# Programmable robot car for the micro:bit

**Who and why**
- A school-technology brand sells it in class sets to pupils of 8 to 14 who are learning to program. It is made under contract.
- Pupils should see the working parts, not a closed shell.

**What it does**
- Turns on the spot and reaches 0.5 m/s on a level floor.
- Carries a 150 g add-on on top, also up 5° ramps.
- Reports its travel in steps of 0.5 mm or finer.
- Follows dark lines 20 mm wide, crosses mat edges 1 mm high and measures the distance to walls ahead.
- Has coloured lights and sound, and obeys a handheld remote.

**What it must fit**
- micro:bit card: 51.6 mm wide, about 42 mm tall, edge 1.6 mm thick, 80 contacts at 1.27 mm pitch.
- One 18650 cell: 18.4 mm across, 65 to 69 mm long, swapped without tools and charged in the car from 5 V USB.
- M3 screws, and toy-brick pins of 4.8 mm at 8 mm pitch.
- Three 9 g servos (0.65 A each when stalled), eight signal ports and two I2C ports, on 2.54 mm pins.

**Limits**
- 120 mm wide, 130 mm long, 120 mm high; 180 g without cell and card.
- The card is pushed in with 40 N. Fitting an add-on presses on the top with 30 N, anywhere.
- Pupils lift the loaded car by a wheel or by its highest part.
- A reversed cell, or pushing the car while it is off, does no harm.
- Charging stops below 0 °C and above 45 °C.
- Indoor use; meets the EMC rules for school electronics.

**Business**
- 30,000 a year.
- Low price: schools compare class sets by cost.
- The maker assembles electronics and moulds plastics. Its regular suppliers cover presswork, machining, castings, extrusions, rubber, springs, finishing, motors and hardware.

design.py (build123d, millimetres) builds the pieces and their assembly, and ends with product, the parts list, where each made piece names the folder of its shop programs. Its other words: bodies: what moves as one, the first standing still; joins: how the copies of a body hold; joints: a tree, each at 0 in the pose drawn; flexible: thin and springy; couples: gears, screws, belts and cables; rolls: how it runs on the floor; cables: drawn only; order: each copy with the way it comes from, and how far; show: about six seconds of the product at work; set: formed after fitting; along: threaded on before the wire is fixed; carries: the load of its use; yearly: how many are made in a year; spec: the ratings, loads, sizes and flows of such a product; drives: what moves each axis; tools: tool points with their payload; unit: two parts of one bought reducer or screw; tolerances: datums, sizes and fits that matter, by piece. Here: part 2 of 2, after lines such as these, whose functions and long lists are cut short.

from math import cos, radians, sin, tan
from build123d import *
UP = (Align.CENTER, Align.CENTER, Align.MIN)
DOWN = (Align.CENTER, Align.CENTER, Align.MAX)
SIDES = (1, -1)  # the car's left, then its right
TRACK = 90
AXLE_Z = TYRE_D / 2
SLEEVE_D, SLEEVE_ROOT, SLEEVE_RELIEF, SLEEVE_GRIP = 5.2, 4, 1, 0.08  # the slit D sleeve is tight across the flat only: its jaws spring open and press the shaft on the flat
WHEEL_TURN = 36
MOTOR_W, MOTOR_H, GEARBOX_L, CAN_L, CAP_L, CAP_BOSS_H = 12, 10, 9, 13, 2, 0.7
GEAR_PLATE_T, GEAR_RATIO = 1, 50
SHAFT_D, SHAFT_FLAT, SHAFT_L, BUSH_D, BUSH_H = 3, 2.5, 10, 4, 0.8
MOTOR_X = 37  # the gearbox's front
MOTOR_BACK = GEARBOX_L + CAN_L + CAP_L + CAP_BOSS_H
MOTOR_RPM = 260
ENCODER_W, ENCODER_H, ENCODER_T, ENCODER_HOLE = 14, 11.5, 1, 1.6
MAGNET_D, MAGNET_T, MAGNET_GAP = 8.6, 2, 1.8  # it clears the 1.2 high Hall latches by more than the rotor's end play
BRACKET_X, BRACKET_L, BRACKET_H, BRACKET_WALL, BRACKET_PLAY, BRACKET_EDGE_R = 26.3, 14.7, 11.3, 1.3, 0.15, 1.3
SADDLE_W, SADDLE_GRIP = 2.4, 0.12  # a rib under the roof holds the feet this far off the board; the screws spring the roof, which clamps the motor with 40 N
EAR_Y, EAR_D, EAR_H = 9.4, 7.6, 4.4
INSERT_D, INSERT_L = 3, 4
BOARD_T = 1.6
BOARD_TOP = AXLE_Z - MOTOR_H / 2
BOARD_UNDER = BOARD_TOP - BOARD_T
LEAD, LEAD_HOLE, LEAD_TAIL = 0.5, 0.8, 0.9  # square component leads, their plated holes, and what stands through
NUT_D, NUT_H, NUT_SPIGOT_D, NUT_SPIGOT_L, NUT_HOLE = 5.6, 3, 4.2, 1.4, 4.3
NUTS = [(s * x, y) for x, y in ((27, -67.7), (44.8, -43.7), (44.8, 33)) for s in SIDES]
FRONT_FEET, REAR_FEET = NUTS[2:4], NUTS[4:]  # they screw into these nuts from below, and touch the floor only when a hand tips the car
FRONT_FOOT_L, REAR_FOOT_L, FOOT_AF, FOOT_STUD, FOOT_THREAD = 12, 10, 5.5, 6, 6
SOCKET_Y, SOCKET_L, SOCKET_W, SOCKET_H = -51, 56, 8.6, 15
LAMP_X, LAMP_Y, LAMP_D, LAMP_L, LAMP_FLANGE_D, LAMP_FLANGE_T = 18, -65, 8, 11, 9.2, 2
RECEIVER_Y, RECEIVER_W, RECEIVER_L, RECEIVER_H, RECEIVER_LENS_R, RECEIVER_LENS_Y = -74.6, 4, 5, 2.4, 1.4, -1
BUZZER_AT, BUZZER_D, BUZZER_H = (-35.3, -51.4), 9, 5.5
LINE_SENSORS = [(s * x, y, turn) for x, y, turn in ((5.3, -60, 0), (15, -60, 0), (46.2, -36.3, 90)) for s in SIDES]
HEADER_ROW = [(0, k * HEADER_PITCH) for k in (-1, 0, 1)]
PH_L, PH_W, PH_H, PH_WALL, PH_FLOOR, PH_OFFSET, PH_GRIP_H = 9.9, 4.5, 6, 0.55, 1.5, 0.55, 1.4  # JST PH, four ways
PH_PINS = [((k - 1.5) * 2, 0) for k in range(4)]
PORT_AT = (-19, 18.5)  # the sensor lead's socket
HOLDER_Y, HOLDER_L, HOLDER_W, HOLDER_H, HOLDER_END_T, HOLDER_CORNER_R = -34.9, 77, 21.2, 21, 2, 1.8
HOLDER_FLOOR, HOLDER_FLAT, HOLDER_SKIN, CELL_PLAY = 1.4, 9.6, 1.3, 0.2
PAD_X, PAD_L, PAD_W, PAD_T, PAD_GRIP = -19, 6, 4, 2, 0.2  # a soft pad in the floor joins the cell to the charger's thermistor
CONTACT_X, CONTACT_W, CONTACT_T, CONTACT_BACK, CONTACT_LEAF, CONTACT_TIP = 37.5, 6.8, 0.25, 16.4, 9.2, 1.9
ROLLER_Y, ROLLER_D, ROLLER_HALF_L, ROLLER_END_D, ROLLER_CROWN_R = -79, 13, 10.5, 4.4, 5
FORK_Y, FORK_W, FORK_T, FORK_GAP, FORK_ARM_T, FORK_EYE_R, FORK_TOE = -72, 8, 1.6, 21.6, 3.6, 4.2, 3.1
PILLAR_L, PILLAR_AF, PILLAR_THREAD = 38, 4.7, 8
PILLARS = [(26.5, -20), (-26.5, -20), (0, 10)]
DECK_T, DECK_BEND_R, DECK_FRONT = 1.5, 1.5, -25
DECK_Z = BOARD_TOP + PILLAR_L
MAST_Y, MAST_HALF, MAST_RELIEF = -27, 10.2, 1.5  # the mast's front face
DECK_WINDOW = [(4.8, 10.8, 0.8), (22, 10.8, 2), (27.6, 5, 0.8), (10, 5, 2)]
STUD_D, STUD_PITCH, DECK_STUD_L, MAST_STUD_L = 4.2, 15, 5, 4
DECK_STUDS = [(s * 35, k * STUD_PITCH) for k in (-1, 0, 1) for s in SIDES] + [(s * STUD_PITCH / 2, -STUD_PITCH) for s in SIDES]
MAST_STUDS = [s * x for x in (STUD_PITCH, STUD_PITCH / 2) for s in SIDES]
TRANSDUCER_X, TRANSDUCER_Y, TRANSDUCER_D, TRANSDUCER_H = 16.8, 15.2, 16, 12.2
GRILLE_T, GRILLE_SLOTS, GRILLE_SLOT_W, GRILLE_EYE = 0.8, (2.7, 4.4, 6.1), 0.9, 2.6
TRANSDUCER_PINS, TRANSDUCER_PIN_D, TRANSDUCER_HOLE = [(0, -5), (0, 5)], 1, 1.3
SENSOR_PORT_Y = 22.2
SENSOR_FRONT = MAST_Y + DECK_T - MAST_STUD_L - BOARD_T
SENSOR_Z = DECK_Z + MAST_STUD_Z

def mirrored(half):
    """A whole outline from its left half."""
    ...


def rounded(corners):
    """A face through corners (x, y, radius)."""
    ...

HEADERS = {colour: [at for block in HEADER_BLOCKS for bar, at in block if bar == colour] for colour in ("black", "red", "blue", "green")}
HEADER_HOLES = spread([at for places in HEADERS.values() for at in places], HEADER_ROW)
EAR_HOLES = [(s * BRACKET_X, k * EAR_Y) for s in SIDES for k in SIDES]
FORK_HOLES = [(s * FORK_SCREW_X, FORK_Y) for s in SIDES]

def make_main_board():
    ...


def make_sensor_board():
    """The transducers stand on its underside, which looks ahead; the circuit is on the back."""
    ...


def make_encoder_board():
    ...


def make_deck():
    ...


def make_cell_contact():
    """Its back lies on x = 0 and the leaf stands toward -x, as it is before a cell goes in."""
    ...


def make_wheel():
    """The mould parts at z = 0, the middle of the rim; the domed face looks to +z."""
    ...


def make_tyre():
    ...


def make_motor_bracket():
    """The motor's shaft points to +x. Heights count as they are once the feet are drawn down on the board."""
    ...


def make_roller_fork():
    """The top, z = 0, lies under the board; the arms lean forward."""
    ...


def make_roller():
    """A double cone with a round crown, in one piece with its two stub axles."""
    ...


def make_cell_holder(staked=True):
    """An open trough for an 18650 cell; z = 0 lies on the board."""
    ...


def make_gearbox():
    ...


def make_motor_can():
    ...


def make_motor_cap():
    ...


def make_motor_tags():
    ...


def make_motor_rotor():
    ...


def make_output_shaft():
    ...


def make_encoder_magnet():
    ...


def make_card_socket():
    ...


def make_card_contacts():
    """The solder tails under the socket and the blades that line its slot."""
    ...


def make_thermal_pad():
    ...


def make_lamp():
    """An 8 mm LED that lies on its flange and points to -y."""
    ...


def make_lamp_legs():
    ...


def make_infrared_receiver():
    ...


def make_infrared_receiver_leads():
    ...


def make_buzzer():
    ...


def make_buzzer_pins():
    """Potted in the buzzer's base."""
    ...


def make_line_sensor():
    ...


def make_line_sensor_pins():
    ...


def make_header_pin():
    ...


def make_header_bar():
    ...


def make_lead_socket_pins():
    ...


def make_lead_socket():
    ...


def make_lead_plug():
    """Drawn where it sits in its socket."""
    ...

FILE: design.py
def make_transducer():
    with BuildPart() as can:
        Cylinder(TRANSDUCER_D / 2, TRANSDUCER_H, align=UP)
        fillet(can.edges().group_by(Axis.Z)[-1], 0.5)
        with Locations((0, 0, TRANSDUCER_H - GRILLE_T)):
            Cylinder(TRANSDUCER_D / 2 - 1, 6, align=DOWN, mode=Mode.SUBTRACT)
        with Locations((0, 0, TRANSDUCER_H - GRILLE_T - 6)):
            Cone(1.2, 3.6, 3.5, align=UP)  # the resonator's cone
        with BuildSketch(Plane.XY.offset(TRANSDUCER_H)):
            for r in reversed(GRILLE_SLOTS):
                Circle(r + GRILLE_SLOT_W / 2)
                Circle(r - GRILLE_SLOT_W / 2, mode=Mode.SUBTRACT)
            with PolarLocations(0, 3, 30):
                Rectangle(TRANSDUCER_D, 0.7, align=(Align.MIN, Align.CENTER), mode=Mode.SUBTRACT)
            Circle(GRILLE_EYE / 2)
        extrude(amount=-GRILLE_T, mode=Mode.SUBTRACT)
    return can.part


def make_transducer_pin():
    with BuildPart() as pin:
        Cylinder(TRANSDUCER_PIN_D / 2, BOARD_T + LEAD_TAIL, align=DOWN)
    return pin.part


# ---------------------------------------------------------------- bought: fasteners

def make_board_nut():
    with BuildPart() as nut:
        Cylinder(NUT_D / 2, NUT_H, align=UP)
        Cylinder(NUT_SPIGOT_D / 2, NUT_SPIGOT_L, align=DOWN)
        Cylinder(1.5, 3 * NUT_H, mode=Mode.SUBTRACT)
        chamfer(nut.edges().group_by(Axis.Z)[-1], 0.25)
    return nut.part


def tapped_sleeve(outside, thread, length, align):
    with BuildPart() as sleeve:
        Cylinder(outside / 2, length, align=align)
        Cylinder(thread / 2, length, align=align, mode=Mode.SUBTRACT)
    return sleeve.part


def make_deck_stud():
    return tapped_sleeve(STUD_D, 3, DECK_STUD_L, UP)


def make_mast_stud():
    return tapped_sleeve(STUD_D, 3, MAST_STUD_L, UP)


def make_bracket_insert():
    return tapped_sleeve(INSERT_D, 2, INSERT_L, DOWN)


def make_pillar():
    with BuildPart() as pillar:
        with BuildSketch():
            RegularPolygon(PILLAR_AF / 2, 6, major_radius=False)
        extrude(amount=PILLAR_L)
        with Locations((0, 0, 0), (0, 0, PILLAR_L - PILLAR_THREAD)):
            Cylinder(1.5, PILLAR_THREAD, align=UP, mode=Mode.SUBTRACT)
    return pillar.part


def stud_foot(length):
    """A hexagon standoff that hangs from its stud; z = 0 lies under the board and the stud points to -z."""
    with BuildPart() as foot:
        with BuildSketch():
            RegularPolygon(FOOT_AF / 2, 6, major_radius=False)
        extrude(amount=length)
        Cylinder(1.5, FOOT_STUD, align=DOWN)
        with Locations((0, 0, length)):
            Cylinder(1.5, FOOT_THREAD, align=DOWN, mode=Mode.SUBTRACT)
    return foot.part


def make_front_foot():
    return stud_foot(FRONT_FOOT_L)


def make_rear_foot():
    return stud_foot(REAR_FOOT_L)


def cross_head_screw(d, length, head_d, head_h, point, collar_d=0, collar_h=0):
    """A pan head with a cross recess over z = 0; point is the length and the end diameter of the tip's taper."""
    with BuildPart() as screw:
        with BuildSketch(Plane.XZ):
            collar = [(collar_d / 2, 0, 0), (collar_d / 2, collar_h, collar_h / 2), (head_d / 2, collar_h, 0)] if collar_d else [(head_d / 2, 0, 0)]
            add(rounded([(0, -length, 0), (point[1] / 2, -length, 0), (d / 2, point[0] - length, 0), (d / 2, 0, 0), *collar,
                         (head_d / 2, head_h, head_h * 0.55), (0, head_h, 0)]))
        revolve(axis=Axis.Z)
        for turn in (0, 90):
            with BuildSketch(Plane.XZ.rotated((0, 0, turn))):
                add(rounded(mirrored([(0.12 * d, 0.25 * head_h, 0), (0.55 * d, head_h, 0)])))
            extrude(amount=0.12 * d, both=True, mode=Mode.SUBTRACT)
    return screw.part


def make_collar_screw():
    return cross_head_screw(3, 6, 5.4, 2.2, (0.35, 2.3), 7, 0.6)


def make_sensor_screw():
    return cross_head_screw(3, 5, 5.4, 2.2, (0.35, 2.3), 7, 0.6)


def make_bracket_screw():
    return cross_head_screw(2, 6, 4, 1.6, (0.25, 1.5))


def make_fork_screw():
    return cross_head_screw(2.6, 8, 4.9, 2.15, (2.1, 0.5))


# ---------------------------------------------------------------- places

def on_board(x, y, turn=0):
    return Location((x, y, BOARD_TOP), (0, 0, turn))


def under_board(x, y, turn=0):
    return Location((x, y, BOARD_UNDER), (0, 0, turn)) * Rot(180, 0, 0)


def along_x(x, y, z):
    """A piece's z along +x and its y upward."""
    return Location(Plane((x, y, z), x_dir=(0, 1, 0), z_dir=(1, 0, 0)))


HALF_TURNS = [Rot(0, 0, 0), Rot(0, 0, 180)]  # the left drive, turned about z, is the right one
MOTORS = [turn * along_x(MOTOR_X, 0, AXLE_Z) for turn in HALF_TURNS]
SHAFT_TURN = Rot(0, 0, WHEEL_TURN)
ENCODERS = [motor * Location((0, 0, -MOTOR_BACK), (0, 180, 0)) for motor in MOTORS]
ROLLER = along_x(0, ROLLER_Y, ROLLER_D / 2)
SENSOR = Location(Plane((0, SENSOR_FRONT, SENSOR_Z), x_dir=(-1, 0, 0), z_dir=(0, 1, 0)))
TRANSDUCERS = [SENSOR * Location((s * TRANSDUCER_X, TRANSDUCER_Y, 0), (180, 0, 0)) for s in SIDES]
PORTS = [on_board(*PORT_AT), SENSOR * Pos(0, SENSOR_PORT_Y, BOARD_T)]

if __name__ == "__main__":
    wheel, tyre, bracket, contact = make_wheel(), make_tyre(), make_motor_bracket(), make_cell_contact()
    gearbox, can, cap, tags, rotor, shaft = make_gearbox(), make_motor_can(), make_motor_cap(), make_motor_tags(), make_motor_rotor(), make_output_shaft()
    encoder, magnet = make_encoder_board(), make_encoder_magnet()
    lamp, lamp_legs, line_sensor, line_pins = make_lamp(), make_lamp_legs(), make_line_sensor(), make_line_sensor_pins()
    header_bar, header_pin, transducer, transducer_pin = make_header_bar(), make_header_pin(), make_transducer(), make_transducer_pin()
    lead_socket, lead_pins, lead_plug = make_lead_socket(), make_lead_socket_pins(), make_lead_plug()
    nut, pillar, deck_stud, mast_stud, insert = make_board_nut(), make_pillar(), make_deck_stud(), make_mast_stud(), make_bracket_insert()
    collar_screw, sensor_screw, bracket_screw, fork_screw = make_collar_screw(), make_sensor_screw(), make_bracket_screw(), make_fork_screw()
    front_foot, rear_foot = make_front_foot(), make_rear_foot()
    assembly = Compound(children=[
        Location((0, 0, BOARD_UNDER)) * make_main_board(),  # Main board-1
        *[on_board(*at) * nut for at in NUTS],  # Board nut
        on_board(0, SOCKET_Y) * make_card_socket(),  # Card socket-1
        on_board(0, SOCKET_Y) * make_card_contacts(),  # Card socket contacts-1
        *[on_board(s * LAMP_X, LAMP_Y) * lamp for s in SIDES],  # RGB lamp
        *[on_board(s * LAMP_X, LAMP_Y) * lamp_legs for s in SIDES],  # RGB lamp legs
        on_board(0, RECEIVER_Y) * make_infrared_receiver(),  # Infrared receiver-1
        on_board(0, RECEIVER_Y) * make_infrared_receiver_leads(),  # Infrared receiver leads-1
        on_board(*BUZZER_AT) * make_buzzer(),  # Buzzer-1
        on_board(*BUZZER_AT) * make_buzzer_pins(),  # Buzzer pins-1
        *[under_board(*at) * line_sensor for at in LINE_SENSORS],  # Line sensor
        *[under_board(*at) * line_pins for at in LINE_SENSORS],  # Line sensor pins
        *[on_board(*at) * header_bar for at in HEADERS["black"]],  # Black header
        *[on_board(*at) * header_bar for at in HEADERS["red"]],  # Red header
        *[on_board(*at) * header_bar for at in HEADERS["blue"]],  # Blue header
        *[on_board(*at) * header_bar for at in HEADERS["green"]],  # Green header
        *[on_board(*at) * header_pin for at in HEADER_HOLES],  # Header pin
        on_board(0, HOLDER_Y) * make_cell_holder(),  # Cell holder-1
        *[on_board(0, HOLDER_Y) * turn * Pos(CONTACT_X, 0, HOLDER_FLOOR) * contact for turn in HALF_TURNS],  # Cell contact
        on_board(PAD_X, HOLDER_Y) * make_thermal_pad(),  # Thermal pad-1
        *[motor * gearbox for motor in MOTORS],  # Gearbox
        *[motor * can for motor in MOTORS],  # Motor can
        *[motor * cap for motor in MOTORS],  # Motor cap
        *[motor * tags for motor in MOTORS],  # Motor tags
        *[motor * rotor for motor in MOTORS],  # Motor rotor
        *[motor * SHAFT_TURN * shaft for motor in MOTORS],  # Output shaft
        *[place * encoder for place in ENCODERS],  # Encoder board
        *[place * Pos(0, 0, ENCODER_T + MAGNET_GAP) * magnet for place in ENCODERS],  # Encoder magnet
        *[turn * on_board(BRACKET_X, 0) * Pos(0, 0, SADDLE_GRIP) * bracket for turn in HALF_TURNS],  # Motor bracket
        *[on_board(*at) * Pos(0, 0, SADDLE_GRIP + INSERT_L) * insert for at in EAR_HOLES],  # Bracket insert
        *[under_board(*at) * bracket_screw for at in EAR_HOLES],  # Bracket screw
        *[turn * along_x(TRACK / 2, 0, AXLE_Z) * SHAFT_TURN * wheel for turn in HALF_TURNS],  # Wheel
        *[along_x(s * TRACK / 2, 0, AXLE_Z) * tyre for s in SIDES],  # Tyre
        Location((0, FORK_Y, BOARD_UNDER)) * make_roller_fork(),  # Roller fork-1
        *[on_board(*at, 20) * fork_screw for at in FORK_HOLES],  # Fork screw
        ROLLER * make_roller(),  # Roller-1
        *[under_board(*at) * front_foot for at in FRONT_FEET],  # Front foot
        *[under_board(*at) * rear_foot for at in REAR_FEET],  # Rear foot
        *[on_board(*at) * pillar for at in PILLARS],  # Pillar
        *[under_board(*at) * collar_screw for at in PILLARS],  # Pillar screw
        Location((0, 0, DECK_Z)) * make_deck(),  # Deck-1
        *[Location((*at, DECK_Z)) * deck_stud for at in DECK_STUDS],  # Deck stud
        *[Location((x, MAST_Y + DECK_T, SENSOR_Z), (90, 0, 0)) * mast_stud for x in MAST_STUDS],  # Mast stud
        *[Location((*at, DECK_Z + DECK_T)) * collar_screw for at in PILLARS],  # Deck screw
        SENSOR * make_sensor_board(),  # Sensor board-1
        *[place * transducer for place in TRANSDUCERS],  # Transducer
        *[place * Pos(*at) * transducer_pin for place in TRANSDUCERS for at in TRANSDUCER_PINS],  # Transducer pin
        *[Location((s * STUD_PITCH, SENSOR_FRONT, SENSOR_Z), (90, 0, 0)) * sensor_screw for s in SIDES],  # Sensor screw
        *[place * lead_socket for place in PORTS],  # Lead socket
        *[place * lead_pins for place in PORTS],  # Lead socket pins
        *[place * lead_plug for place in PORTS],  # Lead plug
    ])


def copies(name, count):
    return [f"{name}-{k}" for k in range(1, count + 1)]


def tapped(d, pitch, z0, z1, male=False):
    return {"male": male, "d": d, "pitch": pitch, "from": [0, 0, z0], "to": [0, 0, z1]}


def bought(name, material, finish, grams, **more):
    return {"bought": name, "material": material, "finish": finish, "grams": grams, **more}


def sensor_lead(pin, finish):
    """One wire of the sensor's lead: out of its plug, down behind the mast, through a window of the deck to the main board."""
    x, back = PH_PINS[pin][0], SENSOR_FRONT + BOARD_T + PH_H + PH_GRIP_H  # the lead and its plugs
    top, window_y = SENSOR_Z + SENSOR_PORT_Y, (DECK_WINDOW[0][1] + DECK_WINDOW[-1][1]) / 2
    return {"d": 1, "finish": finish, "through": [
        ["frame", [x, back, top], [0, 1, 0]],
        ["frame", [x, back + 3.5, top - 4.5], [0, 0, -1]],
        ["frame", [x + PORT_AT[0], window_y, DECK_Z + DECK_T], [0, 0, -1]],
        ["frame", [x + PORT_AT[0], PORT_AT[1], BOARD_TOP + PH_H + PH_GRIP_H], [0, 0, -1]],
    ]}


MOTOR = f"N20 gear motor, 5 V, {MOTOR_RPM} rpm, spur gearbox {GEAR_RATIO}:1, rear shaft for an encoder, brushes suppressed by a varistor ring"
HEADER = "colour-coded pin header, 3 ways, 2.54 mm pitch, gilded pins 0.64 square"
CARD_SOCKET = "micro:bit edge socket, 80 ways, 1.27 mm pitch, upright, surface mount"
LAMP = "RGB LED 8 mm, diffused, common anode, legs bent"
RECEIVER = "infrared receiver IRM-H638T, 38 kHz, surface mount"
BUZZER = "magnetic buzzer 9 x 5.5, 3 V, 42 ohm"
LINE_SENSOR = "reflective infrared sensor ITR20001"
TRANSDUCER = "ultrasonic transducer 16 mm, 40 kHz"
LEAD_SOCKET = "JST PH socket B4B-PH-K, 4 ways, 2 A"
COLLAR_SCREW = bought("pan head screw with collar M3x6, cross recess, locking patch", "steel", "nickel", 0.7, threads=[tapped(3, 0.5, 0, -6, True)])
DRIVES = [("left", 1, 1), ("right", 2, -1)]  # name, number of its copies, side
HEADER_BARS = [bar for colour, places in HEADERS.items() for bar in copies(f"{colour.title()} header", len(places))]
HEADER_PINS = {bar: copies("Header pin", k * len(HEADER_ROW))[-len(HEADER_ROW):] for k, bar in enumerate(HEADER_BARS, 1)}

product = {
    "name": "Maqueen Plus micro:bit educational robot car",
    "yearly": 30000,
    "pieces": {
        # The boards' finish is black solder mask
        "Main board": {"folder": "main_board", "material": "FR4", "finish": "black plastic"},
        "Sensor board": {"folder": "sensor_board", "material": "FR4", "finish": "black plastic"},
        "Encoder board": {"folder": "encoder_board", "material": "FR4", "finish": "black plastic"},
        "Deck": {"folder": "deck", "material": "aluminium 5052-H32", "finish": "aluminium"},
        "Cell contact": {"folder": "cell_contact", "material": "spring steel", "finish": "nickel", "flexible": True},
        "Cell holder": {"folder": "cell_holder", "material": "PP", "finish": "black plastic", "set": True},
        "Motor bracket": {"folder": "motor_bracket", "material": "ABS", "finish": "white plastic"},
        "Wheel": {"folder": "wheel", "material": "ABS", "finish": "white plastic"},
        "Tyre": {"folder": "tyre", "material": "rubber NR", "finish": "black rubber"},
        "Roller fork": {"folder": "roller_fork", "material": "acetal (POM)", "finish": "white plastic"},
        "Roller": {"folder": "roller", "material": "PA6", "finish": "white plastic"},
        "Gearbox": bought(MOTOR, "brass", "brass", 2.6),
        "Motor can": bought(MOTOR, "steel", "nickel", 3.9),
        "Motor cap": bought(MOTOR, "PA6", "black plastic", 0.3),
        "Motor tags": bought(MOTOR, "brass", "tin", 0.02),
        "Motor rotor": bought(MOTOR, "steel", "copper", 1.7),
        "Output shaft": bought(MOTOR, "steel", "steel", 1.1),
        "Encoder magnet": bought("encoder magnet disc 8.6 x 2, 14 poles, bore 1", "ferrite", "#55504c plastic", 0.4),  # plastic-bonded ferrite, which bears a press fit
        "Thermal pad": bought(f"thermal gap pad {PAD_L} x {PAD_W} x {PAD_T}, soft silicone, 3 W/m K", "silicone", "black rubber", 0.1),
        "Card socket": bought(CARD_SOCKET, "PA6", "black plastic", 7),
        "Card socket contacts": bought(CARD_SOCKET, "phosphor bronze", "tin", 0.6),  # 80 separate contacts, gilded where they touch the card
        "RGB lamp": bought(LAMP, "epoxy", "#dfe2f0 plastic", 0.6),
        "RGB lamp legs": bought(LAMP, "steel", "tin", 0.07),
        "Infrared receiver": bought(RECEIVER, "epoxy", "black plastic", 0.08),
        "Infrared receiver leads": bought(RECEIVER, "steel", "tin", 0.01),
        "Buzzer": bought(BUZZER, "PBT", "black plastic", 0.8),
        "Buzzer pins": bought(BUZZER, "brass", "tin", 0.01),
        "Line sensor": bought(LINE_SENSOR, "PC", "black plastic", 0.25),
        "Line sensor pins": bought(LINE_SENSOR, "steel", "tin", 0.02),
        "Black header": bought(HEADER, "PBT", "black plastic", 0.06),
        "Red header": bought(HEADER, "PBT", "#b8281e plastic", 0.06),
        "Blue header": bought(HEADER, "PBT", "#2858b8 plastic", 0.06),
        "Green header": bought(HEADER, "PBT", "#3c8c46 plastic", 0.06),
        "Header pin": bought(HEADER, "brass", "gold", 0.04),
        "Transducer": bought(TRANSDUCER, "ABS", "black plastic", 1.6),
        "Transducer pin": bought(TRANSDUCER, "brass", "tin", 0.017),
        "Lead socket": bought(LEAD_SOCKET, "PA6", "white plastic", 0.15),
        "Lead socket pins": bought(LEAD_SOCKET, "brass", "tin", 0.06),
        "Lead plug": bought("JST PH plug PHR-4, crimped on the sensor lead", "PA6", "white plastic", 0.2),
        "Board nut": bought("surface-mount nut M3, 5.6 x 3", "steel", "tin", 0.48, threads=[tapped(3, 0.5, NUT_H, -NUT_SPIGOT_L)]),
        "Pillar": bought(f"hexagon standoff M3 x {PILLAR_L}, female-female, {PILLAR_AF} across flats, brass", "brass", "brass", 5.3,
                         threads=[tapped(3, 0.5, 0, PILLAR_THREAD), tapped(3, 0.5, PILLAR_L, PILLAR_L - PILLAR_THREAD)]),
        "Front foot": bought(f"hexagon standoff M3 x {FRONT_FOOT_L}, male-female, {FOOT_AF} across flats, black nylon", "PA6", "black plastic", 0.36,
                             threads=[tapped(3, 0.5, 0, -FOOT_STUD, True), tapped(3, 0.5, FRONT_FOOT_L, FRONT_FOOT_L - FOOT_THREAD)]),
        "Rear foot": bought(f"hexagon standoff M3 x {REAR_FOOT_L}, male-female, {FOOT_AF} across flats, black nylon", "PA6", "black plastic", 0.3,
                            threads=[tapped(3, 0.5, 0, -FOOT_STUD, True), tapped(3, 0.5, REAR_FOOT_L, REAR_FOOT_L - FOOT_THREAD)]),
        "Deck stud": {"bought": f"STANDOFF M3x{DECK_STUD_L}"},
        "Mast stud": {"bought": f"STANDOFF M3x{MAST_STUD_L}"},
        "Bracket insert": {"bought": f"INSERT M2x{INSERT_L}"},
        "Bracket screw": bought("pan head screw M2x6, cross recess, locking patch", "steel", "nickel", 0.25, threads=[tapped(2, 0.4, 0, -6, True)]),
        "Fork screw": {"bought": "TAPPING 2.6x8", "finish": "nickel"},
        "Pillar screw": COLLAR_SCREW,
        "Deck screw": COLLAR_SCREW,
        "Sensor screw": bought("pan head screw with collar M3x5, cross recess, locking patch", "steel", "nickel", 0.65, threads=[tapped(3, 0.5, 0, -5, True)]),
    },
    "bodies": {
        "frame": ["Main board-1"],
        **{f"{name} wheel": [f"Wheel-{k}", f"Tyre-{k}", f"Output shaft-{k}"] for name, k, _ in DRIVES},
        **{f"{name} rotor": [f"Motor rotor-{k}", f"Encoder magnet-{k}"] for name, k, _ in DRIVES},
        "roller": ["Roller-1"],
    },
    "joins": [
        *[[copy, "Main board-1", "solder"] for copy in (
            *copies("Board nut", len(NUTS)), "Card socket contacts-1", "Infrared receiver leads-1", *copies("RGB lamp legs", 2), "Buzzer pins-1",
            *copies("Line sensor pins", 6), *copies("Header pin", len(HEADER_HOLES)), "Lead socket pins-1", *copies("Cell contact", 2), *copies("Encoder board", 2))],
        *[[copy, "Sensor board-1", "solder"] for copy in (*copies("Transducer pin", 4), "Lead socket pins-2")],
        *[[bar, pin, "press"] for bar, pins in HEADER_PINS.items() for pin in pins],
        *[[copy, "Cell holder-1", "snap"] for copy in copies("Cell contact", 2)],
        ["Cell holder-1", "Main board-1", "stake"],
        ["Thermal pad-1", "Cell holder-1", "press"],
        ["Buzzer pins-1", "Buzzer-1", "glue"],  # potted by the buzzer's maker
        ["Roller-1", "Roller fork-1", "snap"],  # each stub snaps into its eye and turns there
        # The studs are self-clinching: the sheet flows into a groove under their flush heads, which aren't drawn
        *[[copy, "Deck-1", "press"] for copy in (*copies("Deck stud", len(DECK_STUDS)), *copies("Mast stud", len(MAST_STUDS)))],
        *[[f"Bracket insert-{k + 1}", f"Motor bracket-{k // 2 + 1}", "press"] for k in range(4)],  # knurled and set hot
        # A tyre is stretched over its rim's bead, and a plug holds by its socket's friction lock
        *[[f"{a}-{k}", f"{b}-{k}", how] for k in (1, 2) for a, b, how in (
            ("Motor tags", "Encoder board", "solder"), ("Encoder magnet", "Motor rotor", "press"),
            ("Wheel", "Output shaft", "press"), ("Tyre", "Wheel", "press"), ("Lead plug", "Lead socket", "press"))],
    ],
    "joints": [
        *[{"name": f"{name} {part}", "type": "hinge", "on": "frame", "moves": f"{name} {part}", "at": [s * MOTOR_X, 0, AXLE_Z], "axis": [1, 0, 0]}
          for name, _, s in DRIVES for part in ("wheel", "rotor")],
        {"name": "roller", "type": "hinge", "on": "frame", "moves": "roller", "at": [0, ROLLER_Y, ROLLER_D / 2], "axis": [1, 0, 0]},
    ],
    "couples": [{"follows": f"{name} rotor", "drive": f"{name} wheel", "ratio": GEAR_RATIO, "between": [f"Motor rotor-{k}", f"Output shaft-{k}"], "unit": True}
                for name, k, _ in DRIVES],
    # The controller ramps a wheel from rest to full speed in 2 s, 0.3 m/s2; with its payload over the rear studs the car would rear at 1.3 m/s2, of which a 5 degree ramp takes 0.9
    "drives": [{"joint": f"{name} wheel", "by": [f"Motor can-{k}", f"Motor rotor-{k}"], "rated": 0.01, "peak": 0.033, "speed": MOTOR_RPM * 6}  # at 5 V
               for name, k, _ in DRIVES],
    "rolls": {"along": [0, -1, 0], "wheels": [["left wheel", "Tyre-1"], ["right wheel", "Tyre-2"], ["roller", "Roller-1"]]},
    "carries": [{"on": ["Card socket-1"], "newtons": 40}, {"on": ["Deck-1"], "newtons": 30}],  # the micro:bit is pushed in; an add-on is screwed down
    "tools": [{"on": "Deck-1", "at": [0, -STUD_PITCH / 2, DECK_Z + DECK_T], "payload_kg": 0.15}],
    # The user puts in the 18650 cell and the micro:bit. Rails, all on the main board:
    #   3.7 V, 5 A    cell, behind a 5 A resetting fuse, a reverse-polarity MOSFET and a DW01A cut-off that opens at 8 A
    #   5 V, 1 A      micro USB, only for the TP4056, which charges at 0.9 A while the thermistor against the cell reads 3 to 44 C
    #   5 V, 3 A      TPS61022 step-up, proof against a short; both motors and three 9 g servos (0.65 A each) at standstill take 2.6 A, and 4.8 A from the cell
    #                 a 5.6 V Zener diode takes what the motors generate when the car is pushed while it is off
    #   3.3 V, 0.6 A  AP2112K, for the STM32 controller, sensors, lamps, buzzer, GPIO and I2C ports, and through a diode for the micro:bit
    # Motors, 0.33 A at standstill: one half of a DRV8833C each, limited to 0.6 A, through the encoder board's fillets 1 and 6 and the motor's tags; no cable.
    # Encoders: two Hall latches each, through fillets 2 to 5 to the controller, which the micro:bit commands over I2C.
    # Line sensors: the controller's converter. Head lamps: its outputs. Buzzer: P0 through a transistor. Infrared receiver: P16.
    # Ultrasonic sensor: the four wires below, P1 trigger, P2 echo, 3.3 V and ground. There are no brakes.
    # The power switch turns off the step-up and the 3.3 V regulator, and so cuts the drives, whichever USB lead is plugged in.
    "cables": [sensor_lead(pin, f"{colour} plastic") for pin, colour in enumerate(("green", "blue", "red", "black"))],
    "order": [
        {"put": ["Main board-1"]},
        {"put": copies("Board nut", len(NUTS)), "from": [0, 0, 1], "travel": 10},
        {"put": ["Card socket-1", "Card socket contacts-1"], "from": [0, 0, 1], "travel": 20},
        {"put": ["Infrared receiver-1", "Infrared receiver leads-1"], "from": [0, 0, 1], "travel": 10},
        *[{"put": [f"Line sensor-{k}", f"Line sensor pins-{k}"], "from": [0, 0, -1], "travel": 10} for k in range(1, 7)],
        *[{"put": [f"RGB lamp-{k}", f"RGB lamp legs-{k}"], "from": [0, 0, 1], "travel": 25} for k in (1, 2)],
        {"put": ["Buzzer-1", "Buzzer pins-1"], "from": [0, 0, 1], "travel": 25},
        *[{"put": [bar, *pins], "from": [0, 0, 1], "travel": 25} for bar, pins in HEADER_PINS.items()],
        {"put": ["Lead socket-1", "Lead socket pins-1"], "from": [0, 0, 1], "travel": 25},
        {"group": "holder", "steps": [{"put": ["Cell holder-1"]}, {"put": copies("Cell contact", 2), "from": [0, 0, 1], "travel": 30}]},
        {"put": ["@holder"], "from": [0, 0, 1], "travel": 30},
        {"put": ["Thermal pad-1"], "from": [0, 0, 1], "travel": 30},
        *[step for name, k, _ in DRIVES for step in (
            {"put": [f"{part}-{k}" for part in ("Gearbox", "Motor can", "Motor cap", "Motor tags", "Motor rotor", "Output shaft")], "from": [0, 0, 1], "travel": 35},
            {"group": f"{name} bracket", "steps": [
                {"put": [f"Motor bracket-{k}"]}, {"put": [f"Bracket insert-{2 * k - 1}", f"Bracket insert-{2 * k}"], "from": [0, 0, -1], "travel": 10}]},
            {"put": [f"@{name} bracket"], "from": [0, 0, 1], "travel": 35})],
        {"put": copies("Bracket screw", 4), "from": [0, 0, -1], "travel": 15},
        # The encoder boards are soldered once the motors are clamped, so that their joints carry no load
        *[{"put": [f"{part}-{k}"], "path": [[-s * 6, 0, 0], [0, 0, 35]]} for part in ("Encoder board", "Encoder magnet") for _, k, s in DRIVES],
        {"put": ["Roller fork-1"], "from": [0, 0, -1], "travel": 15},
        {"put": copies("Fork screw", 2), "from": [0, 0, 1], "travel": 30},
        {"put": ["Roller-1"], "from": [0, 0, -1], "travel": 15},
        {"put": [*copies("Front foot", 2), *copies("Rear foot", 2)], "from": [0, 0, -1], "travel": 20},
        *[step for name, k, s in DRIVES for step in (
            {"group": f"{name} wheel", "steps": [{"put": [f"Wheel-{k}"]}, {"put": [f"Tyre-{k}"], "from": [s, 0, 0], "travel": 15}]},
            {"put": [f"@{name} wheel"], "from": [s, 0, 0], "travel": 20})],
        {"put": copies("Pillar", 3), "from": [0, 0, 1], "travel": 30},
        {"put": copies("Pillar screw", 3), "from": [0, 0, -1], "travel": 15},
        {"group": "deck", "steps": [
            {"put": ["Deck-1"]}, {"put": copies("Deck stud", len(DECK_STUDS)), "from": [0, 0, -1], "travel": 10},
            {"put": copies("Mast stud", len(MAST_STUDS)), "from": [0, 1, 0], "travel": 10}]},
        {"put": ["@deck"], "from": [0, 0, 1], "travel": 20},
        {"put": copies("Deck screw", 3), "from": [0, 0, 1], "travel": 40},
        {"group": "sensor", "steps": [
            {"put": ["Sensor board-1"]}, {"put": ["Lead socket-2", "Lead socket pins-2"], "from": [0, 1, 0], "travel": 10},
            *[{"put": [f"Transducer-{k}", *copies("Transducer pin", 2 * k)[-2:]], "from": [0, -1, 0], "travel": 15} for k in (1, 2)]]},
        {"put": ["@sensor"], "from": [0, -1, 0], "travel": 20},
        {"put": copies("Sensor screw", 2), "from": [0, -1, 0], "travel": 25},
        {"put": ["Lead plug-2"], "from": [0, 1, 0], "travel": 10},
        {"put": ["Lead plug-1"], "from": [0, 0, 1], "travel": 10},
    ],
    "show": [
        {"light": True, "seconds": 0.5},
        {"move": {"roll": 200}, "seconds": 2},
        {"move": {"roll": 120}, "seconds": 1},
        {"move": {"roll": 260}, "seconds": 1.2},
        {"move": {"roll": 0}, "seconds": 1.8},
    ],
    "tolerances": {  # the saddle's height over the bracket's feet, and the wheel's D bore
        "Motor bracket": {"datums": [[EAR_D / 3, EAR_Y, 0]], "features": [{"at": [-BRACKET_L / 4, 0, MOTOR_H - SADDLE_GRIP], "place": 0.07}]},
        "Wheel": {"features": [{"at": [SHAFT_D / 2, SLEEVE_GRIP, 0], "size": [-0.035, 0.035]}]},
    },
    "spec": {"size": [103, 124, 107], "grams": 156, "volts": 3.7},
}
